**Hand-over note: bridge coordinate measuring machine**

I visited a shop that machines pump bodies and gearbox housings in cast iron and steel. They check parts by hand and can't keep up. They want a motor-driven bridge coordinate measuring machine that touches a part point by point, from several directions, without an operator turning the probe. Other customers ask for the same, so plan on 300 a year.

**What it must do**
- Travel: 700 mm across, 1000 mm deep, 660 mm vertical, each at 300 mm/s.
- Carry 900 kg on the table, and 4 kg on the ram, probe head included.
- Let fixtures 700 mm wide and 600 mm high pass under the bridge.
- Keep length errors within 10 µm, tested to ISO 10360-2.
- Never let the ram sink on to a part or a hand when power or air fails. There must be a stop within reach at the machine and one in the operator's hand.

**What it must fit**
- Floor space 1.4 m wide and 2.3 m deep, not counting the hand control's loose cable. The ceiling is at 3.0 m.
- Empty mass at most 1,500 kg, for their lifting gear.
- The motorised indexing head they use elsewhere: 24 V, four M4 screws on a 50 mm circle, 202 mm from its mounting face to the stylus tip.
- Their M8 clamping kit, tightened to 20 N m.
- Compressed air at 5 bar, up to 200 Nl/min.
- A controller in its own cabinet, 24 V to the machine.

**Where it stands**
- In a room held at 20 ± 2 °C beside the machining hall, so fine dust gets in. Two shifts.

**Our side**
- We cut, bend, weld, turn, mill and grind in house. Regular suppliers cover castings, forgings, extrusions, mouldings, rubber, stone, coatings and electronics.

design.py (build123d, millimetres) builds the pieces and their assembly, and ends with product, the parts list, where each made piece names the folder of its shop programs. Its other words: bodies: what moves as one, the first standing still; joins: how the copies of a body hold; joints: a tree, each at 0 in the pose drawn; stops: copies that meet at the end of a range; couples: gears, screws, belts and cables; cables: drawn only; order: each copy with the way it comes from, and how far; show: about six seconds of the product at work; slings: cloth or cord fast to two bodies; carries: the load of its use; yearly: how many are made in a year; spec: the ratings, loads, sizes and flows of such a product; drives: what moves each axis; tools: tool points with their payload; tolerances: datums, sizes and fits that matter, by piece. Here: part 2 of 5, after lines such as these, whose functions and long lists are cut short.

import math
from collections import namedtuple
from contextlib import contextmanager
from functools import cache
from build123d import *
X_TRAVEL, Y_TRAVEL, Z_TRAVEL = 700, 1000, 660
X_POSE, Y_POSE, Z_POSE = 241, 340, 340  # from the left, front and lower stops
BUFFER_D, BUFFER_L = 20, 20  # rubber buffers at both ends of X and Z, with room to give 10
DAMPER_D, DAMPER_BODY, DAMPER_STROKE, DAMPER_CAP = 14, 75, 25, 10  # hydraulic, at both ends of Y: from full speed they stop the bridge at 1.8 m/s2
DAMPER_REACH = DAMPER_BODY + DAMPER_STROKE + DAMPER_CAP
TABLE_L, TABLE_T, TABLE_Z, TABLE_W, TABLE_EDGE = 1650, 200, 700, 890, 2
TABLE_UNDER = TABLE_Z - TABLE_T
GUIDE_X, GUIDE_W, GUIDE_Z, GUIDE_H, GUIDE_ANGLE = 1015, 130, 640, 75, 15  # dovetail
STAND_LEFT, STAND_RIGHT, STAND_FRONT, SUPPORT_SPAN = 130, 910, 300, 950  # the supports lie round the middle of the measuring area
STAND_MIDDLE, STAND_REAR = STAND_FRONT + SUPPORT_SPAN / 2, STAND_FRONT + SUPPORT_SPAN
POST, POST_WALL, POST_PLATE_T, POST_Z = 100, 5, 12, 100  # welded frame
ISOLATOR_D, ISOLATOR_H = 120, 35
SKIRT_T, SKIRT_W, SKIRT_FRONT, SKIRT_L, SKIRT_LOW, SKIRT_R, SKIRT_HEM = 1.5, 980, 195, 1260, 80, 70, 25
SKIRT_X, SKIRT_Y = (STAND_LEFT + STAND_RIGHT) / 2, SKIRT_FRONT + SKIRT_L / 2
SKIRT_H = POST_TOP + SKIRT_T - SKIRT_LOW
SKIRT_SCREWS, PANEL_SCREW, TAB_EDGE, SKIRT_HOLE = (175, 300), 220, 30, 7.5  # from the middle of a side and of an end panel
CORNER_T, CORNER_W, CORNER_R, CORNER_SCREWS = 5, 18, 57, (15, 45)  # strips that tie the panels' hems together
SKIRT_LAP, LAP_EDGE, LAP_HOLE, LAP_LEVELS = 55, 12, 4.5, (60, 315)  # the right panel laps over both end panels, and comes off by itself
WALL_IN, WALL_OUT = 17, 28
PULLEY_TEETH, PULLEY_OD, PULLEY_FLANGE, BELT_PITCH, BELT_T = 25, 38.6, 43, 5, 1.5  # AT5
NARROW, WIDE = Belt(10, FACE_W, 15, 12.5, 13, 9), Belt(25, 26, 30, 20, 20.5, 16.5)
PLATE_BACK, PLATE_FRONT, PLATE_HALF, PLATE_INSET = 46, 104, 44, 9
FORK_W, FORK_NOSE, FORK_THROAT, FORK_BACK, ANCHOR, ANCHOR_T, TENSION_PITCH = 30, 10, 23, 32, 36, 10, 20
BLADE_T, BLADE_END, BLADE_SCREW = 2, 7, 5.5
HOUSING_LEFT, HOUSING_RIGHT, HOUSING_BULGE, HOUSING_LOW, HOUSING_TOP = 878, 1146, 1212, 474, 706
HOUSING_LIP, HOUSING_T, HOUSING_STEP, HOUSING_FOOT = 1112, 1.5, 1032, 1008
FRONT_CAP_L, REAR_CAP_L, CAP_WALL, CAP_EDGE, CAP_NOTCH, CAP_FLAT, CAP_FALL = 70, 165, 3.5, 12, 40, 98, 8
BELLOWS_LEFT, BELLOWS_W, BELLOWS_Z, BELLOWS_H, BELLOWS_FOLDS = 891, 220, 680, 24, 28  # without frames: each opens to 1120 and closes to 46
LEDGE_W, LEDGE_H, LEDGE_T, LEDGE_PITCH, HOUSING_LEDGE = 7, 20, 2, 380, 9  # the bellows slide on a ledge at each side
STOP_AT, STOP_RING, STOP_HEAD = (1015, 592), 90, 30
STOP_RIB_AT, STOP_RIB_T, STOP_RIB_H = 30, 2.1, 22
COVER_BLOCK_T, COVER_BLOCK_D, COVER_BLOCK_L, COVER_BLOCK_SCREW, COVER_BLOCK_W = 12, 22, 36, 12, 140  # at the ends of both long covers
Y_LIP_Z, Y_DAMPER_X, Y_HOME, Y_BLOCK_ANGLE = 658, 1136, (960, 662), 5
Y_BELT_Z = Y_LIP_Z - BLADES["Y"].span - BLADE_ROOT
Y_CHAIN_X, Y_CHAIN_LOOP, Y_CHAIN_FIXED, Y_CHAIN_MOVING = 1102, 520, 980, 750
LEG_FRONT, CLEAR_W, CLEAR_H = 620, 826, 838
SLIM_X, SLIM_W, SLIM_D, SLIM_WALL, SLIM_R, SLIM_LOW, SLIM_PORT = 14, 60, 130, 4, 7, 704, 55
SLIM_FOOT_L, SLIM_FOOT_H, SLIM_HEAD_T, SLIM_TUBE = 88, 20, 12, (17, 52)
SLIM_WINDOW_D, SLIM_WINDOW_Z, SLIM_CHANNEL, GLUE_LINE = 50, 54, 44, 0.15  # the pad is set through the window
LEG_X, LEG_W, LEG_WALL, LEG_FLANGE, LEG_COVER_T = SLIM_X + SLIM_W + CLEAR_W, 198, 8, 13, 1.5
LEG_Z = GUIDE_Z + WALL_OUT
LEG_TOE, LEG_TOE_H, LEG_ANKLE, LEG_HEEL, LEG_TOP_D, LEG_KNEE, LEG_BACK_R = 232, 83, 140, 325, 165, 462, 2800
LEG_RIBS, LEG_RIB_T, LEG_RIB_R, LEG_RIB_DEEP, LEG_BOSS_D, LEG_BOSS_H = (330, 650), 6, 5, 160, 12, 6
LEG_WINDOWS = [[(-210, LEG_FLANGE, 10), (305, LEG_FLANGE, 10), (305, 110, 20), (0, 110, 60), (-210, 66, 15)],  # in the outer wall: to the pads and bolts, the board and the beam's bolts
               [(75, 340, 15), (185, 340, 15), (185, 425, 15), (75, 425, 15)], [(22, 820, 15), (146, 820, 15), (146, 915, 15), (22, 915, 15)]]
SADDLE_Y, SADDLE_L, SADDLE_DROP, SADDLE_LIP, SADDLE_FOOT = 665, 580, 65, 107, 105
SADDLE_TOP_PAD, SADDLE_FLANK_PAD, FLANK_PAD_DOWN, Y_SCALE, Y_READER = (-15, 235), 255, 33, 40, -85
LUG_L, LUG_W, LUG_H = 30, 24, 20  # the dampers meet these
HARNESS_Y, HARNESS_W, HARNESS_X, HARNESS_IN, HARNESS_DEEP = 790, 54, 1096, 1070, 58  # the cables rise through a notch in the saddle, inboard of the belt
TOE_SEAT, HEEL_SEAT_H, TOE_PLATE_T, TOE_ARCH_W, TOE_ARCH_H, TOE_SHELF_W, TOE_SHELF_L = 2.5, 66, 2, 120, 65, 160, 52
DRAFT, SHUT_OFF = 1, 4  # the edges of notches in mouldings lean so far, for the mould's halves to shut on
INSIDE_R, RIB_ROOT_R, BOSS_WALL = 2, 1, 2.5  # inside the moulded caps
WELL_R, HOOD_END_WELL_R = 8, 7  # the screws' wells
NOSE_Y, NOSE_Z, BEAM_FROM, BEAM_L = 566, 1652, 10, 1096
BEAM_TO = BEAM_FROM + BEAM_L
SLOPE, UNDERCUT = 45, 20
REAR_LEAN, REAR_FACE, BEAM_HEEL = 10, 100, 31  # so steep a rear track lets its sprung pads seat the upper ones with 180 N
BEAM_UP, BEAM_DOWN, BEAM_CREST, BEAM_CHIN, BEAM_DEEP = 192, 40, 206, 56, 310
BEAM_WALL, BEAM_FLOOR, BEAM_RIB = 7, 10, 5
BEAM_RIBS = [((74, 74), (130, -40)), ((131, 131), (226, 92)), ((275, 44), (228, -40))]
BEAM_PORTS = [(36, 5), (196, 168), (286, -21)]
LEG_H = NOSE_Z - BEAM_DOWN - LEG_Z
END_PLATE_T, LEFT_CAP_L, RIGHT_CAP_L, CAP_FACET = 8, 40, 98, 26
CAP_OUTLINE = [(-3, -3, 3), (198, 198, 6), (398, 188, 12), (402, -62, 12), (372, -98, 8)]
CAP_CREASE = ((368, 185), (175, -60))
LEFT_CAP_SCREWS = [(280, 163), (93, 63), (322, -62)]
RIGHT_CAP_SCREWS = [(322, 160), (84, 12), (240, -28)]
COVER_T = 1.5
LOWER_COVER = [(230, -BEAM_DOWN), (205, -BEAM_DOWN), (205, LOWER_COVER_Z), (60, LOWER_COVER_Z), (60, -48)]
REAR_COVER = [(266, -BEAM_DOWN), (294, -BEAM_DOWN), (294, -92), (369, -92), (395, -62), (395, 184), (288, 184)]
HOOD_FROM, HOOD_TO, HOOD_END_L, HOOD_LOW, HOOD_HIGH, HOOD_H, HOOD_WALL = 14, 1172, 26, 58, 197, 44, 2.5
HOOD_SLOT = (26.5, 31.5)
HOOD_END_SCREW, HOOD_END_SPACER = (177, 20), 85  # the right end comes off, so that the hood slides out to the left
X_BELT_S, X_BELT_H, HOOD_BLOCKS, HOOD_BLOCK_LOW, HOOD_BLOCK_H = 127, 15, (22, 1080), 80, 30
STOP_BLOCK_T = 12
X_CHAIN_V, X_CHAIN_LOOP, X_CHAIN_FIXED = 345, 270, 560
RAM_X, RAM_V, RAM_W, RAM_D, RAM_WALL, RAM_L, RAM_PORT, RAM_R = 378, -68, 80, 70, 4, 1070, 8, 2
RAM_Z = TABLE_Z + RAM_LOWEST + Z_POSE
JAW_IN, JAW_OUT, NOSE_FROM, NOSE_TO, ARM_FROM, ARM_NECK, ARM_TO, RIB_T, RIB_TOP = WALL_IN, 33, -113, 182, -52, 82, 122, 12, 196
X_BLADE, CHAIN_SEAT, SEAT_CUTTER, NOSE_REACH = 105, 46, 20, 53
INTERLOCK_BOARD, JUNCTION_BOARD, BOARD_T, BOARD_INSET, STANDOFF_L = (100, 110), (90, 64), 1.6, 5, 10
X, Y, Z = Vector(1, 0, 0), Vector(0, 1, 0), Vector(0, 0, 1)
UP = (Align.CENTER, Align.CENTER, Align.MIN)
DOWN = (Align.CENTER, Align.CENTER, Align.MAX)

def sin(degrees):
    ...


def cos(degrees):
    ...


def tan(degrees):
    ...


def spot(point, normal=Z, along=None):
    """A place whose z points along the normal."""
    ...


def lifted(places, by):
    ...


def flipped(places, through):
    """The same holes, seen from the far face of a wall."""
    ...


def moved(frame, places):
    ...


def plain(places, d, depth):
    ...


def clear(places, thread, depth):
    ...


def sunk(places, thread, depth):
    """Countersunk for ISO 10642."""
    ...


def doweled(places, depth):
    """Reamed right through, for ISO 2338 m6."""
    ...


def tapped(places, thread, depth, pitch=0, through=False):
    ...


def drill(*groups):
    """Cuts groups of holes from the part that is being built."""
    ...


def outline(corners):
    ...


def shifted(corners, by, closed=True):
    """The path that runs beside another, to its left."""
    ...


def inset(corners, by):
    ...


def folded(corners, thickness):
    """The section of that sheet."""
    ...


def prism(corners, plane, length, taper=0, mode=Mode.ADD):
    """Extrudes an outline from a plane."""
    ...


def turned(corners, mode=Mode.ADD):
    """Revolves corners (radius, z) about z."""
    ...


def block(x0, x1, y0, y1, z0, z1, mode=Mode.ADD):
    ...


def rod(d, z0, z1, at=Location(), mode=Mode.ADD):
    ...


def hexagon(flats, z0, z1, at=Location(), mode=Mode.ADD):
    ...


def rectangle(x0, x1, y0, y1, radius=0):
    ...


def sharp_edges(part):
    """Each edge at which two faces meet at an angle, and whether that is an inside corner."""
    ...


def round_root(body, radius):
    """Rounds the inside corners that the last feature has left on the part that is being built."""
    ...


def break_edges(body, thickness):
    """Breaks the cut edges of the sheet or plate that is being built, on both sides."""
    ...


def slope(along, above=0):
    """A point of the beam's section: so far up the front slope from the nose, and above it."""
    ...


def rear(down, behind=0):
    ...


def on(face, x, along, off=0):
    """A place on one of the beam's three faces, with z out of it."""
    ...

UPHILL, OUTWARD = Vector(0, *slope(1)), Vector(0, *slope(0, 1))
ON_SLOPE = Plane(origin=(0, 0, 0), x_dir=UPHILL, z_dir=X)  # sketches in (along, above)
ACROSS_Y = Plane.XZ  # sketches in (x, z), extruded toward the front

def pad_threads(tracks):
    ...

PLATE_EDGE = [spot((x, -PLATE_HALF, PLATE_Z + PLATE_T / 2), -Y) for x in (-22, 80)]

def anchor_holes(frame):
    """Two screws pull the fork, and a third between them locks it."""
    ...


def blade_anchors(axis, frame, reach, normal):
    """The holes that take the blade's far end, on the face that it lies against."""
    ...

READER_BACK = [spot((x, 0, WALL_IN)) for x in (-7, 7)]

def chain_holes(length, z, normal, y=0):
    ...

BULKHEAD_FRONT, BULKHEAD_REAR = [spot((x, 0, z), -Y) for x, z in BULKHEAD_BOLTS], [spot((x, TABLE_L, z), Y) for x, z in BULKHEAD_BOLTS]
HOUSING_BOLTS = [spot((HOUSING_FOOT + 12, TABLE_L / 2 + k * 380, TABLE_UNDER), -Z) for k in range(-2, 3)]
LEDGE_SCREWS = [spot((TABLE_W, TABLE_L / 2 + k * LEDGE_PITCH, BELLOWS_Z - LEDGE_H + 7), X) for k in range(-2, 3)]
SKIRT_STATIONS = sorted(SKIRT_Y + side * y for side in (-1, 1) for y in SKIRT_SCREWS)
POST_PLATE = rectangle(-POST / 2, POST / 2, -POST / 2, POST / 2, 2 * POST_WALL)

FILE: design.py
POST_PLATE_HOLES = [tapped([spot((0, 0, POST_PLATE_T))], 20, POST_PLATE_T, through=True)]


def make_post_plate():
    with BuildPart() as plate:
        prism(POST_PLATE, Plane.XY, POST_PLATE_T)
        drill(*POST_PLATE_HOLES)
    return plate.part


def make_levelling_foot():
    with BuildPart() as foot:
        turned([(0, 0), (30, 0), (30, 10), (18, 26), (0, 26)])
        hexagon(30, 26, 38)
        rod(20, 38, 138)
    return foot.part


def make_isolator():
    with BuildPart() as isolator:
        turned([(0, 0), (ISOLATOR_D / 2, 0), (ISOLATOR_D / 2, 4), (ISOLATOR_D / 2 - 4, ISOLATOR_H / 2, 20), (ISOLATOR_D / 2, ISOLATOR_H - 4), (ISOLATOR_D / 2, ISOLATOR_H), (0, ISOLATOR_H)])
        rod(20, -25, 0)
    return isolator.part


def skirt_section(reach):
    """In (depth behind the face, height): a hem below, and a flange above that hangs on the stand."""
    return [(reach, SKIRT_H), (0, SKIRT_H), (0, 0), (SKIRT_HEM, 0)]


SIDE_FLAT, PANEL_HALF = SKIRT_L / 2 - SKIRT_R - 3, SKIRT_W / 2 - SKIRT_R - 0.5
SIDE_REACH, FRONT_REACH, REAR_REACH = STAND_LEFT - SKIRT_X + SKIRT_W / 2, STAND_FRONT - SKIRT_FRONT, SKIRT_FRONT + SKIRT_L - STAND_REAR
SIDE_TABS = [(side * (SKIRT_SCREWS[0] - TAB_EDGE), side * (SKIRT_SCREWS[1] + TAB_EDGE)) for side in (-1, 1)]
PANEL_TABS = [(-PANEL_SCREW - TAB_EDGE, PANEL_SCREW + TAB_EDGE)]
SIDE_SCREWS = [spot((y - SKIRT_Y, SIDE_REACH, SKIRT_H)) for y in SKIRT_STATIONS]
LAP_SCREWS = [spot((side * (SKIRT_L / 2 + SKIRT_T), SKIRT_R + SKIRT_LAP - LAP_EDGE, z), X * side) for side in (-1, 1) for z in LAP_LEVELS]
AIR_UNIT_AT = spot((-180, 0, 250), -Y, X)  # on the rear panel
AIR_UNIT_HOLES = tapped([spot((x, 0, 0), -Z) for x in (-30, 30)], 6, 10)


CORNER_PATH = [(CORNER_R, -CORNER_SCREWS[1] - CORNER_W / 2), (CORNER_R, CORNER_R, CORNER_R), (-CORNER_SCREWS[1] - CORNER_W / 2, CORNER_R)]
SKIRT_CORNER = shifted(CORNER_PATH, CORNER_W / 2, False) + shifted(CORNER_PATH, -CORNER_W / 2, False)[::-1]
SKIRT_CORNER_HOLES = [tapped([spot((*point, 0), -Z) for back in CORNER_SCREWS for point in ((CORNER_R, -back), (-back, CORNER_R))], 4, CORNER_T, through=True)]


def make_skirt_corner():
    with BuildPart() as corner:
        prism(SKIRT_CORNER, Plane.XY, CORNER_T)
        drill(*SKIRT_CORNER_HOLES)
    return corner.part


def hem_holes(span):
    return plain([spot((side * (span / 2 - SKIRT_R - back), SKIRT_R - CORNER_R, 0), -Z) for side in (-1, 1) for back in CORNER_SCREWS], 5.5, SKIRT_T)


def panel_screws(reach):
    return [spot((x, reach, SKIRT_H)) for x in (-PANEL_SCREW, PANEL_SCREW)]


def skirt_wall(half, reach, tabs):
    prism(folded(skirt_section(SKIRT_HEM), SKIRT_T), Plane.YZ.offset(-half), 2 * half)
    for start, end in tabs:
        block(start, end, SKIRT_HEM, reach + SKIRT_HEM, SKIRT_H - SKIRT_T, SKIRT_H)


def skirt_plan(lapped):
    half, back = SKIRT_L / 2 + SKIRT_T * lapped, SKIRT_R + SKIRT_LAP * lapped
    return [(-half, back), (-half, 0, SKIRT_R - SKIRT_T), (half, 0, SKIRT_R - SKIRT_T), (half, back)]


def make_side_skirt(lapped):
    with BuildPart() as rolled:
        prism(folded(skirt_plan(lapped), SKIRT_T), Plane.XY.offset(2 * SKIRT_T), SKIRT_H - 4 * SKIRT_T)
        break_edges(rolled, SKIRT_T)
    with BuildPart() as skirt:
        skirt_wall(SIDE_FLAT, SIDE_REACH, SIDE_TABS)
        break_edges(skirt, SKIRT_T)
        add(rolled.part)
        drill(plain(SIDE_SCREWS, SKIRT_HOLE, SKIRT_T), hem_holes(SKIRT_L), *[plain(LAP_SCREWS, LAP_HOLE, SKIRT_T)] * lapped)
    return skirt.part


def panel_holes(at_rear):
    air = [clear(lifted(moved(AIR_UNIT_AT, AIR_UNIT_HOLES.places), SKIRT_T), 6, SKIRT_T)] if at_rear else []
    lap = [spot(((SKIRT_W / 2 - SKIRT_R - SKIRT_LAP + LAP_EDGE) * (-1 if at_rear else 1), 0, z), -Y) for z in LAP_LEVELS]
    return [plain(panel_screws(REAR_REACH if at_rear else FRONT_REACH), SKIRT_HOLE, SKIRT_T), *air, hem_holes(SKIRT_W), plain(lap, 2.8, SKIRT_T)]


def make_end_skirt(at_rear):
    with BuildPart() as skirt:
        skirt_wall(PANEL_HALF, REAR_REACH if at_rear else FRONT_REACH, PANEL_TABS)
        break_edges(skirt, SKIRT_T)
        drill(*panel_holes(at_rear))
    return skirt.part


# ================================================================ Y housing: its pieces are drawn in (x, z), with y = 0 on the granite's end
HOUSING_MIDDLE = (HOUSING_LOW + HOUSING_TOP) / 2
Y_CAP = [(HOUSING_LEFT, HOUSING_LOW, 18), (HOUSING_RIGHT, HOUSING_LOW, 22), (HOUSING_BULGE, HOUSING_MIDDLE, 190), (HOUSING_RIGHT, HOUSING_TOP, 22), (HOUSING_LEFT, HOUSING_TOP, 18)]
SHEET_LINE = inset(Y_CAP, 2)
Y_HOUSING = [(HOUSING_FOOT, TABLE_UNDER - HOUSING_T), (HOUSING_STEP, TABLE_UNDER - HOUSING_T, 2), (HOUSING_STEP, HOUSING_LOW + 2, 2),
             *[(x, z, r - HOUSING_T) for x, z, r in SHEET_LINE[1:4]], (HOUSING_LIP, HOUSING_TOP - 2, 2), (HOUSING_LIP, BELLOWS_Z, 2), (HOUSING_LIP - HOUSING_LEDGE, BELLOWS_Z)]
Y_BELT_X = GUIDE_X + SADDLE_LIP + BLADE_T + WIDE.clamp_half
Y_DRIVE = spot((Y_BELT_X, TABLE_L + ANCHOR_T + PLATE_HALF, Y_BELT_Z), -X, Z)
Y_IDLER = spot((Y_BELT_X, ANCHOR, Y_BELT_Z), -X, -Y)
Y_CLAMP = spot((Y_BELT_X, SADDLE_Y, Y_BELT_Z), X, Y)
Y_CHAIN_LOW = HOUSING_LOW + 2 + HOUSING_T
Y_CHAIN = (Y_CHAIN_FIXED - Y_CHAIN_LOOP, Y_CHAIN_MOVING - Y_CHAIN_LOOP, GUIDE_Z - SADDLE_DROP - Y_CHAIN_LOW, -10)
Y_CHAIN_AT = spot((Y_CHAIN_X, Y_CHAIN_LOOP, Y_CHAIN_LOW), Z, Y)
Y_CHAIN_FLOOR = lifted(moved(Y_CHAIN_AT, chain_holes(Y_CHAIN[0], 0, -Z)), HOUSING_T)
CROWN_R, CROWN_ANGLE = 150, 5
COVER_BLOCK = [(-COVER_BLOCK_D, -COVER_BLOCK_L / 2, 3), (-1, -COVER_BLOCK_L / 2, 2), (CROWN_R / cos(CROWN_ANGLE) - CROWN_R, 0, CROWN_R), (-1, COVER_BLOCK_L / 2, 2), (-COVER_BLOCK_D, COVER_BLOCK_L / 2, 3)]
COVER_BLOCK_HOLES = [clear([spot((-COVER_BLOCK_D / 2 - 2, y, COVER_BLOCK_T)) for y in (-COVER_BLOCK_SCREW, COVER_BLOCK_SCREW)], 4, COVER_BLOCK_T), tapped([spot((0, 0, COVER_BLOCK_T / 2), X)], 4, 10)]


def make_cover_block():
    """Ties a long cover to the plate at its end; its crowned face fits the bulge as well as a flat sheet."""
    with BuildPart() as support:
        prism(COVER_BLOCK, Plane.XY, COVER_BLOCK_T)
        drill(*COVER_BLOCK_HOLES)
    return support.part


def block_seats(frame, wall):
    return tapped(lifted(moved(frame, COVER_BLOCK_HOLES[0].places), -COVER_BLOCK_T), 4, wall, through=True)


def block_screws(frames, sheet):
    return plain(lifted([frame * COVER_BLOCK_HOLES[1].places[0] for frame in frames], sheet), 5, sheet + 0.2)


BULGE_X = outline(inset(SHEET_LINE, HOUSING_T)).bounding_box().max.X
BULGE_R = Y_CAP[2][2] - 2 - HOUSING_T
Y_BLOCKS = [Pos(BULGE_X - BULGE_R, y, HOUSING_MIDDLE) * Rot(0, -Y_BLOCK_ANGLE, 0) * spot((BULGE_R, 0, 0), Y * side, X) for y, side in ((0, 1), (TABLE_L, -1))]
Y_HOUSING_HOLES = [plain(lifted(HOUSING_BOLTS, HOUSING_T), 7.5, HOUSING_T), plain(Y_CHAIN_FLOOR, 5, HOUSING_T), block_screws(Y_BLOCKS, HOUSING_T)]


def make_y_housing():
    with BuildPart() as housing:
        prism(folded(Y_HOUSING, HOUSING_T), ACROSS_Y.offset(0.5 - TABLE_L), TABLE_L - 1)
        drill(*Y_HOUSING_HOLES)
    return housing.part


LEDGE = [(0, 0), (LEDGE_W, 0), (LEDGE_W, -LEDGE_T), (LEDGE_T, -LEDGE_T), (LEDGE_T, -LEDGE_H), (0, -LEDGE_H)]
LEDGE_AT = Pos(TABLE_W, 0, BELLOWS_Z)
LEDGE_HOLES = [plain(lifted(moved(LEDGE_AT.inverse(), LEDGE_SCREWS), LEDGE_T), 5.5, LEDGE_T)]


def make_bellows_ledge():
    with BuildPart() as ledge:
        prism(LEDGE, ACROSS_Y.offset(1 - TABLE_L), TABLE_L - 2)
        drill(*LEDGE_HOLES)
    return ledge.part


BULKHEAD = inset([*Y_CAP[:2], (HOUSING_BULGE - 4, HOUSING_MIDDLE, 165), (HOUSING_RIGHT + 7, BELLOWS_Z + 5, 12), (HOUSING_LEFT, BELLOWS_Z + 5, 12)], 6)
FRONT_CAP_SCREWS, REAR_CAP_SCREWS = [(905, 664), (1105, 500), (1155, 635)], [(910, 662), (1054, 500), (1152, 636)]
REAR_SPACER, STOP_CABLE = 100, (1140, 522)
INTERLOCK_AT = spot((945, TABLE_L + ANCHOR_T + 2 * STANDOFF_L, 590), Y, -X)
REAR_SOCKETS, REAR_GROMMET, SOCKET_D, GROMMET_D = [(1075 - 42 * k, 525) for k in range(4)], (1118, 520), 20, 25


def board_holes(size):
    return [spot((i * (size[0] / 2 - BOARD_INSET), j * (size[1] / 2 - BOARD_INSET), BOARD_T)) for i in (-1, 1) for j in (-1, 1)]


def make_board(size):
    with BuildPart() as board:
        prism(rectangle(-size[0] / 2, size[0] / 2, -size[1] / 2, size[1] / 2, 2), Plane.XY, BOARD_T)
        drill(plain(board_holes(size), 3.2, BOARD_T))
    return board.part


INTERLOCK_POSTS = lifted(moved(INTERLOCK_AT, board_holes(INTERLOCK_BOARD)), -BOARD_T - 2 * STANDOFF_L)
Y_DAMPERS = [spot((Y_DAMPER_X, y, Y_LIP_Z), Y * side) for y, side in ((0, 1), (TABLE_L, -1))]
FRONT_BULKHEAD_HOLES = [clear(lifted(BULKHEAD_FRONT, ANCHOR_T), 8, ANCHOR_T), *anchor_holes(Y_IDLER), tapped(Y_DAMPERS[:1], DAMPER_D, ANCHOR_T, 1.5, True),
                        clear([spot((x, 0, z), Y) for x, z in FRONT_CAP_SCREWS], 4, ANCHOR_T), plain([spot((STOP_CABLE[0], 0, STOP_CABLE[1]), Y)], 14, ANCHOR_T), block_seats(Y_BLOCKS[0], ANCHOR_T)]
REAR_BULKHEAD_HOLES = [clear(lifted(BULKHEAD_REAR, ANCHOR_T), 8, ANCHOR_T), sunk(lifted(moved(Y_DRIVE, PLATE_EDGE), ANCHOR_T), 6, ANCHOR_T),
                       tapped(Y_DAMPERS[1:], DAMPER_D, ANCHOR_T, 1.5, True), tapped([spot((Y_HOME[0], TABLE_L, Y_HOME[1]), -Y)], 8, ANCHOR_T, 1, True),
                       tapped([spot((x, TABLE_L + ANCHOR_T, z), Y) for x, z in REAR_CAP_SCREWS], 5, ANCHOR_T, through=True), tapped(INTERLOCK_POSTS, 3, ANCHOR_T, through=True),
                       block_seats(Y_BLOCKS[1], ANCHOR_T)]
REAR_WINDOWS = [rectangle(Y_BELT_X - 16, Y_BELT_X + 16, Y_BELT_Z - 25, Y_BELT_Z + 25, 5), rectangle(1085, 1135, 488, 506, 6)]


def make_front_bulkhead():
    with BuildPart() as bulkhead:
        prism(BULKHEAD, ACROSS_Y, ANCHOR_T)
        drill(*FRONT_BULKHEAD_HOLES)
    return bulkhead.part


def make_rear_bulkhead():
    with BuildPart() as bulkhead:
        plane = ACROSS_Y.offset(-TABLE_L - ANCHOR_T)
        prism(BULKHEAD, plane, ANCHOR_T)
        for window in REAR_WINDOWS:
            prism(window, plane, ANCHOR_T, mode=Mode.SUBTRACT)
        drill(*REAR_BULKHEAD_HOLES)
    return bulkhead.part


def tray(corners, plane, depth, edge, wall=0):
    """A drafted cap that rises from a plane, with a rounded edge; with a wall, the room inside it."""
    with BuildPart() as body:
        prism(inset(corners, wall), plane, depth - wall, DRAFT)
        fillet(body.faces().sort_by(Axis(plane.origin, plane.z_dir))[-1].edges(), edge - wall)
    return body.part


def well(place, depth, radius=WELL_R, floor=CAP_WALL, corner=INSIDE_R):
    """A screw's well, from its floor out to the skin."""
    with BuildPart() as body:
        turned([(0, floor), (radius, floor, corner), (radius + depth * tan(DRAFT), floor + depth), (0, floor + depth)])
    return place * body.part


def sink_wells(cap, skin, places, depth, radius=WELL_R, root=INSIDE_R):
    """Gives the hollow cap that is being built its screw bosses, rounded at their roots."""
    for place in places:
        add(well(place, depth, radius + BOSS_WALL, 0, INSIDE_R + BOSS_WALL) & skin)
        round_root(cap, root)
        add(well(place, depth, radius), mode=Mode.SUBTRACT)
    drill(clear(lifted(places, CAP_WALL), 5, CAP_WALL))


FRONT_CAP_PLANE, REAR_CAP_PLANE = ACROSS_Y, Plane(spot((0, TABLE_L, 0), Y, -X))
REAR_CAP = [(-x, z, r) for x, z, r in Y_CAP]
REAR_WELLS = [spot((x, TABLE_L + ANCHOR_T + REAR_SPACER, z), Y) for x, z in REAR_CAP_SCREWS]


def bellows_notch(rim, end):
    left, flare = BELLOWS_LEFT - 1, CAP_NOTCH * tan(SHUT_OFF)
    with BuildPart() as notch:
        prism([(left, end), (left - flare, rim), (HOUSING_LIP + flare, rim), (HOUSING_LIP, end)], Plane.XY.offset(BELLOWS_Z), 100)
    return notch.part


STOP_FACE = spot((STOP_AT[0], -FRONT_CAP_L, STOP_AT[1]), -Y)


def front_cap_skin(wall=0):
    """Its face is flat round the stop button, and falls away to the corners."""
    with BuildPart() as skin:
        prism(inset(Y_CAP, wall), FRONT_CAP_PLANE, FRONT_CAP_L - wall, DRAFT)
        fall = [(CAP_FLAT - 10, 10 * tan(CAP_FALL)), (CAP_FLAT + 100, -100 * tan(CAP_FALL)), (CAP_FLAT + 100, 10)]
        add(STOP_FACE * Pos(0, 0, -wall) * turned(fall, Mode.PRIVATE), mode=Mode.SUBTRACT)
        face = skin.faces().filter_by(GeomType.CONE).sort_by(SortBy.AREA)[-1]
        fillet([edge for edge in face.edges() if edge.geom_type != GeomType.CIRCLE], CAP_EDGE - wall)
    return skin.part


FRONT_SPACER = 35
FRONT_CAP_THREADS = tapped([spot((x, -ANCHOR_T - FRONT_SPACER, z), Y) for x, z in FRONT_CAP_SCREWS], 4, 9)


def make_front_cap(drilled=True):
    with BuildPart() as cap:
        add(front_cap_skin())
        add(front_cap_skin(CAP_WALL), mode=Mode.SUBTRACT)
        add(bellows_notch(0, -CAP_NOTCH), mode=Mode.SUBTRACT)
        for side in (-1, 1):  # ribs take a blow on the stop button
            x = STOP_AT[0] + side * STOP_RIB_AT
            root, tip = STOP_RIB_T / 2, STOP_RIB_T / 2 - STOP_RIB_H * tan(DRAFT)
            edge = CAP_WALL + STOP_RIB_H - FRONT_CAP_L
            rib = [(x - root, CAP_WALL - FRONT_CAP_L - 1), (x + root, CAP_WALL - FRONT_CAP_L - 1), (x + tip, edge), (x - tip, edge)]
            add(prism(rib, Plane.XY.offset(HOUSING_LOW), HOUSING_TOP - HOUSING_LOW, mode=Mode.PRIVATE) & front_cap_skin(CAP_WALL / 2))
            round_root(cap, RIB_ROOT_R)
        for place, at in zip(FRONT_CAP_THREADS.places, FRONT_CAP_SCREWS):  # cored bosses
            length = FRONT_CAP_L - ANCHOR_T - FRONT_SPACER - CAP_WALL / 2 - tan(CAP_FALL) * (math.dist(STOP_AT, at) - CAP_FLAT)
            with Locations(place):
                Cone(4.2 + length * tan(DRAFT), 4.2, length, align=DOWN)
                round_root(cap, RIB_ROOT_R)
                Cone(1.6 - length * tan(DRAFT), 1.6, length - 1, align=DOWN, mode=Mode.SUBTRACT)
        drill(plain([STOP_FACE], 22.3, CAP_WALL), *[FRONT_CAP_THREADS] * drilled)
    return cap.part


def make_rear_cap():
    skin = tray(REAR_CAP, REAR_CAP_PLANE, REAR_CAP_L, CAP_EDGE)
    with BuildPart() as cap:
        add(skin)
        add(tray(REAR_CAP, REAR_CAP_PLANE, REAR_CAP_L, CAP_EDGE, CAP_WALL), mode=Mode.SUBTRACT)
        add(bellows_notch(TABLE_L, TABLE_L + CAP_NOTCH), mode=Mode.SUBTRACT)
        sink_wells(cap, skin, REAR_WELLS, REAR_CAP_L)
        face = lambda points: [spot((x, TABLE_L + REAR_CAP_L, z), Y) for x, z in points]
        drill(plain(face(REAR_SOCKETS), SOCKET_D + 0.3, CAP_WALL), plain(face([REAR_GROMMET]), GROMMET_D, CAP_WALL))
    return cap.part


def make_bellows(length):
    """Pleated along y, with an upright flap at each end; the pleats are stiff enough across to span both ledges. The fabric is drawn thicker than it is."""
    pitch = (length - 4) / (2 * BELLOWS_FOLDS)
    pleats = [(2 + k * pitch, (BELLOWS_H - 2) * (1 - k % 2)) for k in range(2 * BELLOWS_FOLDS + 1)]
    with BuildPart() as bellows:
        prism(pleats + [(y, z + 2) for y, z in pleats[::-1]], Plane.YZ, BELLOWS_W)
        for y in (0, length - 2):
            block(0, BELLOWS_W, y, y + 2, 0, BELLOWS_H)
    return bellows.part


# ================================================================ saddle and legs
SADDLE_AT = Pos(GUIDE_X, SADDLE_Y, GUIDE_Z)
LEG_AT = Pos(LEG_X, LEG_FRONT, LEG_Z)
SLIM_AT = Pos(SLIM_X + SLIM_W / 2, LEG_FRONT + SLIM_D / 2, TABLE_Z)
BEAM_AT = Pos(0, NOSE_Y, NOSE_Z)
CARRIAGE_AT = Pos(RAM_X, NOSE_Y, NOSE_Z)
RAM_AT = Pos(RAM_X, NOSE_Y + RAM_V, RAM_Z)


def within(frame, places):
    """Places of the machine, as a piece that stands at the frame sees them."""
    return moved(frame.inverse(), places)


def flank(side, y):
    return spot((side * (GUIDE_W / 2 - FLANK_PAD_DOWN * sin(GUIDE_ANGLE)), y, -FLANK_PAD_DOWN * cos(GUIDE_ANGLE)), (side * cos(GUIDE_ANGLE), 0, -sin(GUIDE_ANGLE)), Y * -math.copysign(1, y))


def flank_x(off, z):
    return GUIDE_W / 2 + off / cos(GUIDE_ANGLE) + z * tan(GUIDE_ANGLE)


Y_TOP_TRACKS = [spot((SADDLE_TOP_PAD[0], end * SADDLE_TOP_PAD[1], 0), Z, Y * -end) for end in (-1, 1)]
# The pads on the outer flank locate the bridge, bear its yaw as well as the preload, and are set from outside; the sprung ones in the trench follow them
Y_GUIDE_TRACKS, Y_PRELOAD_TRACKS = ([flank(side, end * SADDLE_FLANK_PAD) for end in (-1, 1)] for side in (1, -1))
SADDLE = [(-flank_x(WALL_OUT, WALL_OUT), WALL_OUT, 2), (SADDLE_LIP, WALL_OUT, 1), (SADDLE_LIP, 8, 1), (flank_x(WALL_OUT, 8), 8, 3), (flank_x(WALL_OUT, 8 - SADDLE_DROP), 8 - SADDLE_DROP, 3),
          (SADDLE_FOOT, 8 - SADDLE_DROP, 1), (SADDLE_FOOT, -SADDLE_DROP, 1), (flank_x(WALL_IN, -SADDLE_DROP), -SADDLE_DROP, 1), (flank_x(WALL_IN, WALL_IN), WALL_IN, 4),
          (-flank_x(WALL_IN, WALL_IN), WALL_IN, 4), (-flank_x(WALL_IN, -SADDLE_DROP), -SADDLE_DROP, 1), (-flank_x(WALL_OUT, -SADDLE_DROP), -SADDLE_DROP, 1)]
SADDLE_WEB = WALL_OUT - WALL_IN
LEG_BOLTS = [spot((x, y, LEG_Z)) for x in (960, 1070) for y in (655, 855)]
LEG_DOWELS = [spot((945, SADDLE_Y + end * 245, LEG_Z)) for end in (-1, 1)]
Y_TUBE_WAY = [spot((1000, SADDLE_Y + 40, LEG_Z))]
Y_READER_AT = SADDLE_AT * spot((Y_SCALE, Y_READER, 0), Z, Y)
Y_ANCHORS = blade_anchors("Y", Y_CLAMP, 1, 1)
Y_CHAIN_SCREWS = lifted(moved(Y_CHAIN_AT, chain_holes(Y_CHAIN[1], Y_CHAIN[2], Z, Y_CHAIN[3])), 8)
LUG_FACE = SADDLE_Y - Y_POSE - DAMPER_REACH
Y_LUGS = [SADDLE_AT * spot((SADDLE_LIP, end * (LUG_FACE - LUG_L / 2), Y_LIP_Z - GUIDE_Z), X, Y) for end in (-1, 1)]
LUG_SCREWS = [spot((x, 0, LUG_W)) for x in (-8, 8)]
LUG_HOLES = [clear(LUG_SCREWS, 5, LUG_W)]
HARNESS_NOTCHES = [(rectangle(x - GUIDE_X, SADDLE_LIP + 30, HARNESS_Y - SADDLE_Y - HARNESS_W / 2, HARNESS_Y - SADDLE_Y + HARNESS_W / 2, SEAT_CUTTER / 2), deep)
                   for x, deep in ((HARNESS_IN, HARNESS_DEEP), (HARNESS_X, WALL_OUT + SADDLE_DROP + 1))]
SADDLE_HOLES = [pad_threads(Y_TOP_TRACKS + Y_GUIDE_TRACKS + Y_PRELOAD_TRACKS), tapped(within(SADDLE_AT, LEG_BOLTS), 8, SADDLE_WEB, through=True),
                plain(within(SADDLE_AT, Y_TUBE_WAY), 25, SADDLE_WEB), clear(within(SADDLE_AT, lifted(moved(Y_READER_AT, READER_BACK), SADDLE_WEB)), 3, SADDLE_WEB),
                tapped(within(SADDLE_AT, Y_ANCHORS), 5, 10), clear(within(SADDLE_AT, Y_CHAIN_SCREWS), 4, 8),
                tapped(within(SADDLE_AT, [place for lug in Y_LUGS for place in lifted(moved(lug, LUG_SCREWS), -LUG_W)]), 5, 13), doweled(within(SADDLE_AT, LEG_DOWELS), SADDLE_WEB)]


def make_saddle():
    with BuildPart() as saddle:
        prism(SADDLE, ACROSS_Y.offset(-SADDLE_L / 2), SADDLE_L)
        for notch, deep in HARNESS_NOTCHES:
            prism(notch, Plane.XY.offset(WALL_OUT - deep), deep, mode=Mode.SUBTRACT)
        drill(*SADDLE_HOLES)
    return saddle.part


def make_stop_lug():
    with BuildPart() as lug:
        Box(LUG_L, LUG_H, LUG_W, align=UP)
        drill(*LUG_HOLES)
    return lug.part


TOE_SHELF_H = BELLOWS_Z + BELLOWS_H + 1 - LEG_Z
TOE_SHOULDER = TOE_SHELF_H + 4 * TOE_PLATE_T
TOE_SECTION = [(0, TOE_ARCH_H), (0, TOE_SHELF_H), (TOE_SHELF_L, TOE_SHELF_H)]
TOE_SIDE = [(TOE_SHELF_W / 2, 0), (TOE_SHELF_W / 2, TOE_SHOULDER, 2), (TOE_ARCH_W / 2, TOE_SHOULDER, 2), (TOE_ARCH_W / 2, TOE_ARCH_H, 16)]
TOE_FACE = TOE_SIDE + [(-x, *rest) for x, *rest in TOE_SIDE[::-1]]
TOE_ENDS = (TOE_SEAT - LEG_TOE, LEG_HEEL - TOE_SEAT)
TOE_PLATES = [LEG_AT * spot((LEG_W / 2, y, 0), Z, X * end) for y, end in zip(TOE_ENDS, (-1, 1))]
TOE_SCREWS = [spot((x, TOE_PLATE_T, 52), Y) for x in (-38, 38)]
TOE_HOLES = [clear(TOE_SCREWS, 4, TOE_PLATE_T)]


def make_toe_plate():
    """Its shelf covers the moving end of a bellows, and keeps it down."""
    with BuildPart() as plate:
        prism(folded(TOE_SECTION, TOE_PLATE_T), Plane.YZ.offset(-TOE_SHELF_W / 2), TOE_SHELF_W)
        prism(TOE_FACE, ACROSS_Y.offset(-TOE_SHELF_L), TOE_SHELF_L + 1, mode=Mode.INTERSECT)
        drill(*TOE_HOLES)
    return plate.part


def leg_profile(stock=0):
    """In (y, z) from the front of the column; stock is left on the two faces that are milled."""
    lean = (LEG_HEEL - LEG_TOP_D) / (LEG_H - LEG_KNEE)
    return [(-LEG_TOE, -stock, 0), (LEG_HEEL, -stock, 0), (LEG_HEEL, LEG_KNEE, LEG_BACK_R), (LEG_TOP_D - stock * lean, LEG_H + stock, 0), (0, LEG_H + stock, 0), (0, LEG_ANKLE, 6), (-LEG_TOE, LEG_TOE_H, 6)]


LEG_STOCK = 2
LEG_TOP_BOLTS = [spot((x, NOSE_Y + v, NOSE_Z - BEAM_DOWN), -Z) for x in (945, 1055) for v in (82, 190)]
LEG_TOP_DOWELS = [spot((x, NOSE_Y + 105, NOSE_Z - BEAM_DOWN), -Z) for x in (924, 1074)]
LEG_CABLE_WAY = [spot((x, NOSE_Y + 160, NOSE_Z - BEAM_DOWN), -Z) for x in (985, 1015)]
MANIFOLD_SCREWS = [spot((LEG_X, y, 717), -X) for y in (516, 823)]
LEG_BOARD_AT = LEG_AT * spot((LEG_WALL + LEG_BOSS_H + STANDOFF_L, 130, 384), X, Y)  # faces the middle window, through which its bosses are drilled
LEG_BOARD_POSTS = lifted(moved(LEG_BOARD_AT, board_holes(JUNCTION_BOARD)), -BOARD_T - STANDOFF_L)

LEG_COVER_SCREWS = [spot((LEG_W, y, z), X) for y, z in [(-60, 110), (26, 200), (26, 500), (26, 790), (160, 790), (250, 500), (292, 200)]]
LEG_HOLES = [clear(within(LEG_AT, flipped(LEG_BOLTS, 0) + flipped(LEG_TOP_BOLTS, 0)), 8, LEG_FLANGE),
             plain(within(LEG_AT, flipped(lifted(moved(SADDLE_AT, Y_TOP_TRACKS) + [Y_READER_AT], WALL_OUT) + Y_TUBE_WAY + LEG_CABLE_WAY, 0)), 25, LEG_FLANGE),
             clear(within(LEG_AT, MANIFOLD_SCREWS), 4, LEG_WALL), tapped(within(LEG_AT, LEG_BOARD_POSTS), 3, 8), tapped(LEG_COVER_SCREWS, 4, LEG_WALL, through=True),
             tapped(within(LEG_AT, [place for plate in TOE_PLATES for place in lifted(moved(plate, TOE_SCREWS), -TOE_PLATE_T)]), 4, LEG_WALL, through=True),
             doweled(within(LEG_AT, flipped(LEG_DOWELS + LEG_TOP_DOWELS, 0)), LEG_FLANGE)]


def drafted(corners, plane, back, forth):
    """A cast body whose outline lies on the parting plane and narrows to both sides."""
    face = plane * outline(corners)
    with BuildPart() as body:
        extrude(face, forth, taper=DRAFT)
        extrude(-face, back, taper=DRAFT)
    return body.part


def leg_skin():
    return drafted(inset(leg_profile(LEG_STOCK), -LEG_W / 2 * tan(DRAFT)), Plane.YZ.offset(LEG_W / 2), LEG_W / 2, LEG_W / 2)


def leg_room():
    """The core of a closed box: three cells between two ribs, and a way for the cables past the ribs."""
    def cell(low, high, x0):
        with BuildPart() as body:
            prism([(y, z, r and max(r, 8)) for y, z, r in inset(leg_profile(LEG_FLANGE), LEG_WALL)], Plane.YZ.offset(x0), LEG_W - LEG_WALL - x0)
            block(0, LEG_W, -LEG_TOE, LEG_HEEL, low, high, Mode.INTERSECT)
            corners = body.edges().filter_by(Axis.X).group_by(Axis.Z)
            fillet(corners[0] + corners[-1], LEG_RIB_R)
            ends = body.faces().sort_by(Axis.X)
            fillet(ends[0].edges() + ends[-1].edges(), 4)
        return body.part

    levels = [LEG_FLANGE, *(z + side * LEG_RIB_T / 2 for z in LEG_RIBS for side in (-1, 1)), LEG_H - LEG_FLANGE]
    with BuildPart() as room:
        for low, high in zip(levels[::2], levels[1::2]):
            add(cell(low, high, LEG_WALL))
        for z in LEG_RIBS:
            prism(rectangle(LEG_RIB_DEEP, LEG_W - LEG_WALL - 4, 40, 220, 10), Plane.XY.offset(z - LEG_RIB_T), 2 * LEG_RIB_T)
        flare, foot = LEG_BOSS_D / 2 + 2, LEG_BOSS_D / 2 + 6
        boss = turned([(0, 0), (LEG_BOSS_D / 2, 0), (flare, -LEG_BOSS_H, 4), (foot, -LEG_BOSS_H), (0, -LEG_BOSS_H - 2)], Mode.PRIVATE)
        add([place * boss for place in within(LEG_AT, LEG_BOARD_POSTS)], mode=Mode.SUBTRACT)
        for window in LEG_WINDOWS:
            prism(window, Plane.YZ.offset(LEG_W - LEG_WALL - 5), LEG_WALL + 5)
        way_in = HARNESS_Y - LEG_FRONT
        prism(rectangle(way_in - HARNESS_W / 2, way_in + HARNESS_W / 2, -LEG_STOCK - 2, 2 * LEG_FLANGE), Plane.YZ.offset(HARNESS_IN - LEG_X), LEG_X + LEG_W - HARNESS_IN)
    return room.part


def make_drive_leg():
    with BuildPart() as leg:
        add(leg_skin())
        add(leg_room(), mode=Mode.SUBTRACT)
        block(-1, LEG_W + 1, TOE_ENDS[0], LEG_HEEL + 5, 0, LEG_H, Mode.INTERSECT)  # both seats, the toe and the heel are milled
        block(-1, LEG_W + 1, TOE_ENDS[1], LEG_HEEL + 5, 0, HEEL_SEAT_H, Mode.SUBTRACT)
        drill(*LEG_HOLES)
    return leg.part


LEG_COVER = inset(leg_profile(), TOE_SEAT)
LEG_COVER_HOLES = [plain(lifted(LEG_COVER_SCREWS, LEG_COVER_T), 5, LEG_COVER_T)]


def make_leg_cover():
    with BuildPart() as cover:
        prism(LEG_COVER, Plane.YZ.offset(LEG_W), LEG_COVER_T)
        break_edges(cover, LEG_COVER_T)
        drill(*LEG_COVER_HOLES)
    return cover.part


SLIM_TOP = NOSE_Z - BEAM_DOWN - SLIM_HEAD_T - TABLE_Z
SLIM_INSIDE = SLIM_W / 2 - SLIM_WALL
SLIM_PORTS = [spot((0, y, SLIM_TOP)) for y in (-SLIM_PORT, SLIM_PORT)]
SLIM_FOOT_SCREWS = [spot((SLIM_W / 2, y, WALL_IN + SLIM_FOOT_H / 2), X) for y in (-33, 33)]
SLIM_WINDOW = spot((SLIM_W / 2, 0, SLIM_WINDOW_Z), X)
SLIM_HOLES = [sunk(SLIM_FOOT_SCREWS, 5, SLIM_WALL), tapped(SLIM_PORTS, 8, 24, through=True)]


def port_boss(at, radius, bore):
    """A screw port in the section that is being sketched."""
    with Locations(at):
        Circle(radius)
        Circle(bore / 2, mode=Mode.SUBTRACT)


def slim_section():
    with BuildSketch() as section:
        RectangleRounded(SLIM_W, SLIM_D, SLIM_R)
        RectangleRounded(2 * SLIM_INSIDE, SLIM_D - 2 * SLIM_WALL, SLIM_R - SLIM_WALL, mode=Mode.SUBTRACT)
        for y in (-SLIM_PORT, SLIM_PORT):
            port_boss((0, y), 8, 6.8)
    return section.sketch


def make_slim_leg():
    with BuildPart() as leg:
        prism(slim_section(), Plane.XY.offset(SLIM_LOW - TABLE_Z), SLIM_TOP + TABLE_Z - SLIM_LOW)
        drill(*SLIM_HOLES, plain([SLIM_WINDOW], SLIM_WINDOW_D, SLIM_WALL))
    return leg.part


def make_blanking_plug():
    r = SLIM_WINDOW_D / 2
    with BuildPart() as plug:
        turned([(0, 1.5), (r + 2.5, 1.5, 1), (r + 2.5, 0), (r, 0), (r, -SLIM_WALL), (r + 0.4, -SLIM_WALL), (r - 0.5, -SLIM_WALL - 3), (r - 1.2, -SLIM_WALL - 3), (r - 1.2, 0), (0, 0)])
    return plug.part


SLIM_TRACK = [spot((0, 0, 0), Z, SLIM_TUBE)]
SLIM_FOOT = rectangle(GLUE_LINE - SLIM_INSIDE, SLIM_INSIDE, -SLIM_FOOT_L / 2, SLIM_FOOT_L / 2, 3)
SLIM_FOOT_HOLES = [pad_threads(SLIM_TRACK), tapped(lifted(SLIM_FOOT_SCREWS, -SLIM_WALL), 5, 14)]


def make_slim_foot():
    """Bonded with epoxy to both broad walls of the leg, so that they share its load; the screws set it while the epoxy cures."""
    with BuildPart() as foot:
        prism(SLIM_FOOT, Plane.XY.offset(WALL_IN), SLIM_FOOT_H)
        block(-SLIM_W, SLIM_W, -SLIM_CHANNEL / 2, SLIM_CHANNEL / 2, WALL_OUT, WALL_IN + SLIM_FOOT_H, Mode.SUBTRACT)  # room for the lock nut's spanner
        drill(*SLIM_FOOT_HOLES)
    return foot.part


SLIM_HEAD = [(-30, -SLIM_D / 2, SLIM_R), (30, -SLIM_D / 2, SLIM_R), (30, -36, 6), (66, -36, 6), (66, 74, 6), (30, 74, 6), (30, 100, 6), (-30, 100, 6)]
SLIM_TOP_BOLTS = [spot((x, y, SLIM_TOP), -Z) for x, y in ((51, -20), (51, 56), (0, 86))]
SLIM_DOWELS = [spot((x, y, SLIM_TOP + SLIM_HEAD_T)) for x, y in ((51, 30), (-17, 86))]
SLIM_TUBE_WAY = [spot((0, 30, SLIM_TOP), -Z)]
SLIM_HEAD_HOLES = [sunk(lifted(SLIM_PORTS, SLIM_HEAD_T), 8, SLIM_HEAD_T), clear(SLIM_TOP_BOLTS, 8, SLIM_HEAD_T), plain(SLIM_TUBE_WAY, 12, SLIM_HEAD_T), doweled(SLIM_DOWELS, SLIM_HEAD_T)]


def make_slim_head():
    with BuildPart() as plate:
        prism(SLIM_HEAD, Plane.XY.offset(SLIM_TOP), SLIM_HEAD_T)
        drill(*SLIM_HEAD_HOLES)
    return plate.part


# ================================================================ beam and what it carries
BEAM = [(0, 0, 1.5), (BEAM_CHIN, -BEAM_CHIN * tan(UNDERCUT)), (BEAM_CHIN, -BEAM_DOWN, 1), (BEAM_DEEP, -BEAM_DOWN, 2),
        (BEAM_DEEP, -BEAM_HEEL, 2), rear(REAR_FACE), (BEAM_CREST, BEAM_UP, 2), (BEAM_UP / tan(SLOPE), BEAM_UP, 2)]
X_DRIVE = spot((BEAM_TO + END_PLATE_T + PLATE_HALF, *slope(X_BELT_S, X_BELT_H)), -OUTWARD, UPHILL)
X_IDLER = spot((HOOD_BLOCKS[0] + ANCHOR_T + ANCHOR, *slope(X_BELT_S, X_BELT_H)), -OUTWARD, -X)
X_CLAMP = spot((X_BLADE, *slope(X_BELT_S, X_BELT_H)), -OUTWARD, X)
X_FROM = RAM_X - X_POSE
STOP_BLOCKS = [X_FROM + ARM_FROM - BUFFER_L - STOP_BLOCK_T, X_FROM + X_TRAVEL + ARM_TO + BUFFER_L]
HOOD_BLOCK_SCREWS = [on(slope, ANCHOR_T / 2, s, HOOD_BLOCK_H) for s in (95, 168)]
STOP_BLOCK_SCREWS = [on(rear, STOP_BLOCK_T / 2, r, 32) for r in (41, 68)]
BELT_RAIL_SCREWS = [on(slope, x, HOOD_LOW + 14, 0) for x in (120, 560, 1000)]
LOWER_COVER_SCREWS = [spot((x, 219, -BEAM_DOWN), -Z) for x in (150, 487, 824)]
REAR_COVER_SCREWS = [spot((x, 273, -BEAM_DOWN), -Z) for x in (100, 400, 700, 1000)]
BEAM_ENDS = [[spot((x, *port), X * end) for port in BEAM_PORTS] for x, end in ((BEAM_FROM, -1), (BEAM_TO, 1))]
BEAM_HOLES = [tapped(within(BEAM_AT, LEG_TOP_BOLTS + lifted(moved(SLIM_AT, SLIM_TOP_BOLTS), -SLIM_HEAD_T)), 8, BEAM_FLOOR, through=True),
              plain(within(BEAM_AT, LEG_CABLE_WAY), 25, BEAM_FLOOR), plain(within(BEAM_AT, lifted(moved(SLIM_AT, SLIM_TUBE_WAY), -SLIM_HEAD_T)), 12, BEAM_FLOOR),
              tapped(LOWER_COVER_SCREWS + REAR_COVER_SCREWS, 4, BEAM_FLOOR, through=True), tapped(BELT_RAIL_SCREWS, 4, BEAM_WALL, through=True),
              tapped([place for x in HOOD_BLOCKS for place in lifted(moved(Pos(x, 0, 0), HOOD_BLOCK_SCREWS), -HOOD_BLOCK_H)], 5, BEAM_WALL, through=True),
              tapped([place for x in STOP_BLOCKS for place in lifted(moved(Pos(x, 0, 0), STOP_BLOCK_SCREWS), -32)], 5, BEAM_WALL, through=True),
              tapped(BEAM_ENDS[0] + BEAM_ENDS[1], 8, 24, through=True), doweled(within(BEAM_AT, LEG_TOP_DOWELS + flipped(moved(SLIM_AT, SLIM_DOWELS), 0)), BEAM_FLOOR)]


def beam_section():
    """A ribbed triangle with a screw port in each corner."""
    with BuildSketch() as cells:
        add(outline([(v, max(w, BEAM_FLOOR - BEAM_DOWN)) for v, w, _ in inset([c[:2] for c in BEAM], BEAM_WALL)]))
        for start, end in BEAM_RIBS:
            add(outline(shifted([start, end], BEAM_RIB / 2, False) + shifted([start, end], -BEAM_RIB / 2, False)[::-1]), mode=Mode.SUBTRACT)
        for (v, w), (dv, dw) in zip(BEAM_PORTS, ((-15, -2), (2, 12), (10, -7))):
            with Locations((v + dv, w + dw)):
                Circle(math.hypot(dv, dw) + 9, mode=Mode.SUBTRACT)
    with BuildSketch() as section:
        add(outline(BEAM))
        add([cell for cell in cells.faces() if cell.area > 100], mode=Mode.SUBTRACT)
        with Locations(*BEAM_PORTS):
            Circle(3.4, mode=Mode.SUBTRACT)
    return section.sketch


def make_beam():
    with BuildPart() as beam:
        prism(beam_section(), Plane.YZ.offset(BEAM_FROM), BEAM_L)
        drill(*BEAM_HOLES)
    return beam.part


END_PLATE = [*CAP_OUTLINE, (150, -BEAM_DOWN, 10), (BEAM_CHIN, -BEAM_DOWN, 1), (BEAM_CHIN, -17.9, 1)]
END_PLATE_X = (BEAM_FROM - END_PLATE_T, BEAM_TO + END_PLATE_T)
CAP_WELLS = [[spot((x, *point), X * end) for point in points] for x, end, points in zip(END_PLATE_X, (-1, 1), (LEFT_CAP_SCREWS, RIGHT_CAP_SCREWS))]
REGULATOR_AT = spot((END_PLATE_X[1], 275, 120), X, Y)
REGULATOR_HOLES = tapped([spot((0, y, 0), -Z) for y in (-12, 12)], 4, 10)
HOME_CABLE_WAY = (185, 60)
BEAM_BLOCKS = [spot((x, REAR_COVER[4][0], COVER_BLOCK_W), X * side, Y) for x, side in ((BEAM_FROM, 1), (BEAM_TO, -1))]
END_WINDOWS = [rectangle(150, 215, -15, 30, 10), rectangle(X_CHAIN_V - 14, X_CHAIN_V + 20, -79, -59, 8)]


def end_plate_holes(end):
    holes = [clear(lifted(BEAM_ENDS[end], END_PLATE_T), 8, END_PLATE_T), tapped(CAP_WELLS[end], 5, END_PLATE_T, through=True)]
    if end:
        holes += [sunk(lifted(moved(X_DRIVE, PLATE_EDGE), END_PLATE_T), 6, END_PLATE_T), clear(lifted(moved(REGULATOR_AT, REGULATOR_HOLES.places), END_PLATE_T), 4, END_PLATE_T)]
    else:
        holes += [plain([spot((END_PLATE_X[0], *point), -X) for point in (STOP_SWITCH, HOME_CABLE_WAY)], 8, END_PLATE_T)]
    return holes + [block_seats(BEAM_BLOCKS[end], END_PLATE_T)]


def make_end_plate(end):
    """end: 0 on the left, 1 on the right."""
    with BuildPart() as plate:
        plane = Plane.YZ.offset(END_PLATE_X[end] - end * END_PLATE_T)
        prism(END_PLATE, plane, END_PLATE_T)
        for window in END_WINDOWS * end:
            prism(window, plane, END_PLATE_T, mode=Mode.SUBTRACT)
        break_edges(plate, END_PLATE_T)
        drill(*end_plate_holes(end))
    return plate.part


def beam_cap_skin(end, wall=0):
    """Drafted, with a chamfered face that steps down behind a crease; with a wall, the room inside."""
    side, depth = 2 * end - 1, (LEFT_CAP_L, RIGHT_CAP_L)[end]
    plane = Plane(spot((END_PLATE_X[end], 0, 0), X * side, Y * side))
    top, low = (Vector(END_PLATE_X[end] + side * depth, *point) for point in CAP_CREASE)
    run = (low - top).normalized() * side
    behind = run.cross(X * side) * -1
    step = [(-0.8 * CAP_FACET, CAP_FACET), (0.8 * CAP_FACET, -CAP_FACET, 8), (300, -CAP_FACET)]
    corners = inset([(side * v, w, r) for v, w, r in CAP_OUTLINE], wall)
    plan = [(v, w, max(r, 10 - wall) if k else 9 - wall) for k, (v, w, r) in enumerate(corners)]
    with BuildPart() as chamfered:
        prism(plan, plane, depth - wall, DRAFT)
        chamfer(chamfered.faces().sort_by(Axis.X)[-end].edges(), 5 - 0.6 * wall)
    with BuildPart() as skin:
        prism(plan, plane, depth + CAP_FACET / 2, DRAFT)
        prism([*shifted(step, -wall, False), (300, CAP_FACET)], Plane(spot(top - run * 500, run, behind)), 1000, mode=Mode.SUBTRACT)
        if not wall:
            fillet([edge for edge in skin.edges(Select.NEW) if abs(edge.center().X - END_PLATE_X[end]) < depth], INSIDE_R + CAP_WALL)
        add(chamfered.part, mode=Mode.INTERSECT)
        if wall:
            rim = skin.faces().sort_by(Axis.X)[end - 1].edges()
            fillet([edge for edge in sharp_edges(skin.part) if edge not in rim], INSIDE_R)
    return skin.part


def shaft_notch():
    """In the right cap: the drive shaft passes through, under the hood."""
    half, length = 27, PLATE_HALF + 27
    mouth = half + length * tan(SHUT_OFF)
    with BuildPart() as notch:
        prism([(0, -mouth), (length, -half), (length, half), (0, mouth)], Plane(on(slope, END_PLATE_X[1], X_BELT_S, -7)), 300)
    return notch.part


def make_beam_cap(end):
    skin = beam_cap_skin(end)
    with BuildPart() as cap:
        add(skin)
        add(beam_cap_skin(end, CAP_WALL), mode=Mode.SUBTRACT)
        sink_wells(cap, skin, CAP_WELLS[end], RIGHT_CAP_L)
        if end:
            add(shaft_notch(), mode=Mode.SUBTRACT)
    return cap.part


LOWER_COVER_X, REAR_COVER_X = (SLIM_X + SLIM_W + 2, LEG_X - 2), (BEAM_FROM + 0.5, BEAM_TO - 0.5)
CHAIN_KNEE = rear(67, WALL_OUT)
X_CHAIN_LOW, X_CHAIN_TOP = REAR_COVER[2][1], CHAIN_KNEE[1]
X_CHAIN = (X_CHAIN_FIXED - X_CHAIN_LOOP, RAM_X + CHAIN_SEAT + 15 - X_CHAIN_LOOP, X_CHAIN_TOP - X_CHAIN_LOW, 0)
X_CHAIN_AT = Pos(X_CHAIN_LOOP, X_CHAIN_V, X_CHAIN_LOW)
X_CHAIN_FLOOR = lifted(moved(X_CHAIN_AT, chain_holes(X_CHAIN[0], 0, -Z)), COVER_T)
LOWER_COVER_HOLES = [plain(lifted(LOWER_COVER_SCREWS, COVER_T), 5, COVER_T)]
REAR_COVER_HOLES = [plain(lifted(REAR_COVER_SCREWS, COVER_T) + X_CHAIN_FLOOR, 5, COVER_T), block_screws(BEAM_BLOCKS, COVER_T)]


def make_long_cover(section, span, holes):
    with BuildPart() as cover:
        prism(folded(section, COVER_T), Plane.YZ.offset(span[0]), span[1] - span[0])
        break_edges(cover, COVER_T)
        drill(*holes)
    return cover.part


def make_lower_cover():
    return make_long_cover(LOWER_COVER, LOWER_COVER_X, LOWER_COVER_HOLES)


def make_rear_cover():
    return make_long_cover(REAR_COVER[::-1], REAR_COVER_X, REAR_COVER_HOLES)


HOOD_ARCH = [(HOOD_LOW, 0.5), (HOOD_LOW, 19, 8), (86, HOOD_H - 2, 30), (X_BELT_S, HOOD_H + 1, 260), (HOOD_HIGH, HOOD_H - 7, 19), (HOOD_HIGH, 0.5)]
HOOD_SCREWS = [spot((x + ANCHOR_T / 2, *slope(HOOD_HIGH, 10)), UPHILL) for x in HOOD_BLOCKS]


def hood_section(upper):
    """The arch is parted by the slot in which the coupling runs: the hood above it, the rail below."""
    with BuildSketch() as section:
        add(outline(HOOD_ARCH + shifted(HOOD_ARCH, -HOOD_WALL, False)[::-1]))
        add(outline(rectangle(0, 100, *HOOD_SLOT)), mode=Mode.SUBTRACT)
        add(section.faces().sort_by(SortBy.AREA)[upper], mode=Mode.REPLACE)
        if not upper:
            add(outline(rectangle(HOOD_LOW, HOOD_BLOCK_LOW - 1, 0, HOOD_WALL)))
    return section.sketch


def make_belt_hood():
    with BuildPart() as hood:
        prism(hood_section(1), ON_SLOPE.offset(HOOD_FROM), HOOD_TO - HOOD_FROM)
        drill(clear(HOOD_SCREWS, 4, HOOD_WALL))
    return hood.part


def make_belt_rail():
    with BuildPart() as rail:
        prism(hood_section(0), ON_SLOPE.offset(HOOD_FROM), HOOD_TO - HOOD_FROM)
        drill(clear(lifted(BELT_RAIL_SCREWS, HOOD_WALL), 4, HOOD_WALL))
    return rail.part


def hood_dome(end, wall=0):
    """The arch, shrinking toward its foot; with a wall, the room inside."""
    with BuildPart() as dome:
        for a in range(0, 72 if wall else 90, 18):
            x, wide, high = HOOD_END_L * sin(a), 0.72 + 0.28 * cos(a) - 0.0002 * a, 0.15 + 0.85 * cos(a)
            arch = [(X_BELT_S + (s - X_BELT_S) * wide, max(h * high, 0.5 + x * tan(2 * DRAFT)), sum(r) * high ** 2) for s, h, *r in HOOD_ARCH]
            with BuildSketch(ON_SLOPE.offset((HOOD_FROM - x, HOOD_TO + x)[end])):
                add(outline([(s, h, max(r, INSIDE_R + 0.5) if wall else r) for s, h, r in inset(arch, wall)]))
        loft()
        if wall:
            fillet(dome.faces().sort_by(Axis.X)[-end].edges(), INSIDE_R)
    return dome.part


HOOD_END_WELL = on(slope, HOOD_BLOCKS[1] + ANCHOR_T + HOOD_END_SPACER, *HOOD_END_SCREW) * Rot(0, 90, 0)


def make_hood_end(end):
    """A dome that closes the hood, with a lip that goes into it; the left one is glued, the right one screwed."""
    lip = [(s, max(h, 6), r) for s, h, r in shifted(HOOD_ARCH, -HOOD_WALL - 0.1, False)]
    with BuildPart() as cap:
        add(hood_dome(end))
        add(hood_dome(end, HOOD_WALL + 1.2), mode=Mode.SUBTRACT)
        prism(lip + shifted(lip, -1.1, False)[::-1], ON_SLOPE.offset((HOOD_FROM, HOOD_TO - 3)[end]), 3)
        if end:
            sink_wells(cap, hood_dome(end), [HOOD_END_WELL], HOOD_END_L, HOOD_END_WELL_R, RIB_ROOT_R)
    return cap.part


HOOD_BLOCK = [(HOOD_HIGH - HOOD_WALL, 0), (HOOD_HIGH - HOOD_WALL, 18, 2), (180, HOOD_BLOCK_H, 4), (HOOD_BLOCK_LOW, HOOD_BLOCK_H, 4), (HOOD_BLOCK_LOW, 0)]
BELT_WAY = PULLEY_OD / 2 + 4
HOOD_BRIDGE = [*HOOD_BLOCK, (X_BELT_S - BELT_WAY, 0), (X_BELT_S - BELT_WAY, 23, 3), (X_BELT_S + BELT_WAY, 23, 3), (X_BELT_S + BELT_WAY, 0)]
HOOD_FIXINGS = [clear(HOOD_BLOCK_SCREWS, 5, HOOD_BLOCK_H), tapped(lifted(moved(Pos(-HOOD_BLOCKS[0], 0, 0), HOOD_SCREWS[:1]), -HOOD_WALL), 4, 10)]
HOOD_BLOCK_HOLES = HOOD_FIXINGS + anchor_holes(Pos(-HOOD_BLOCKS[0], 0, 0) * X_IDLER)
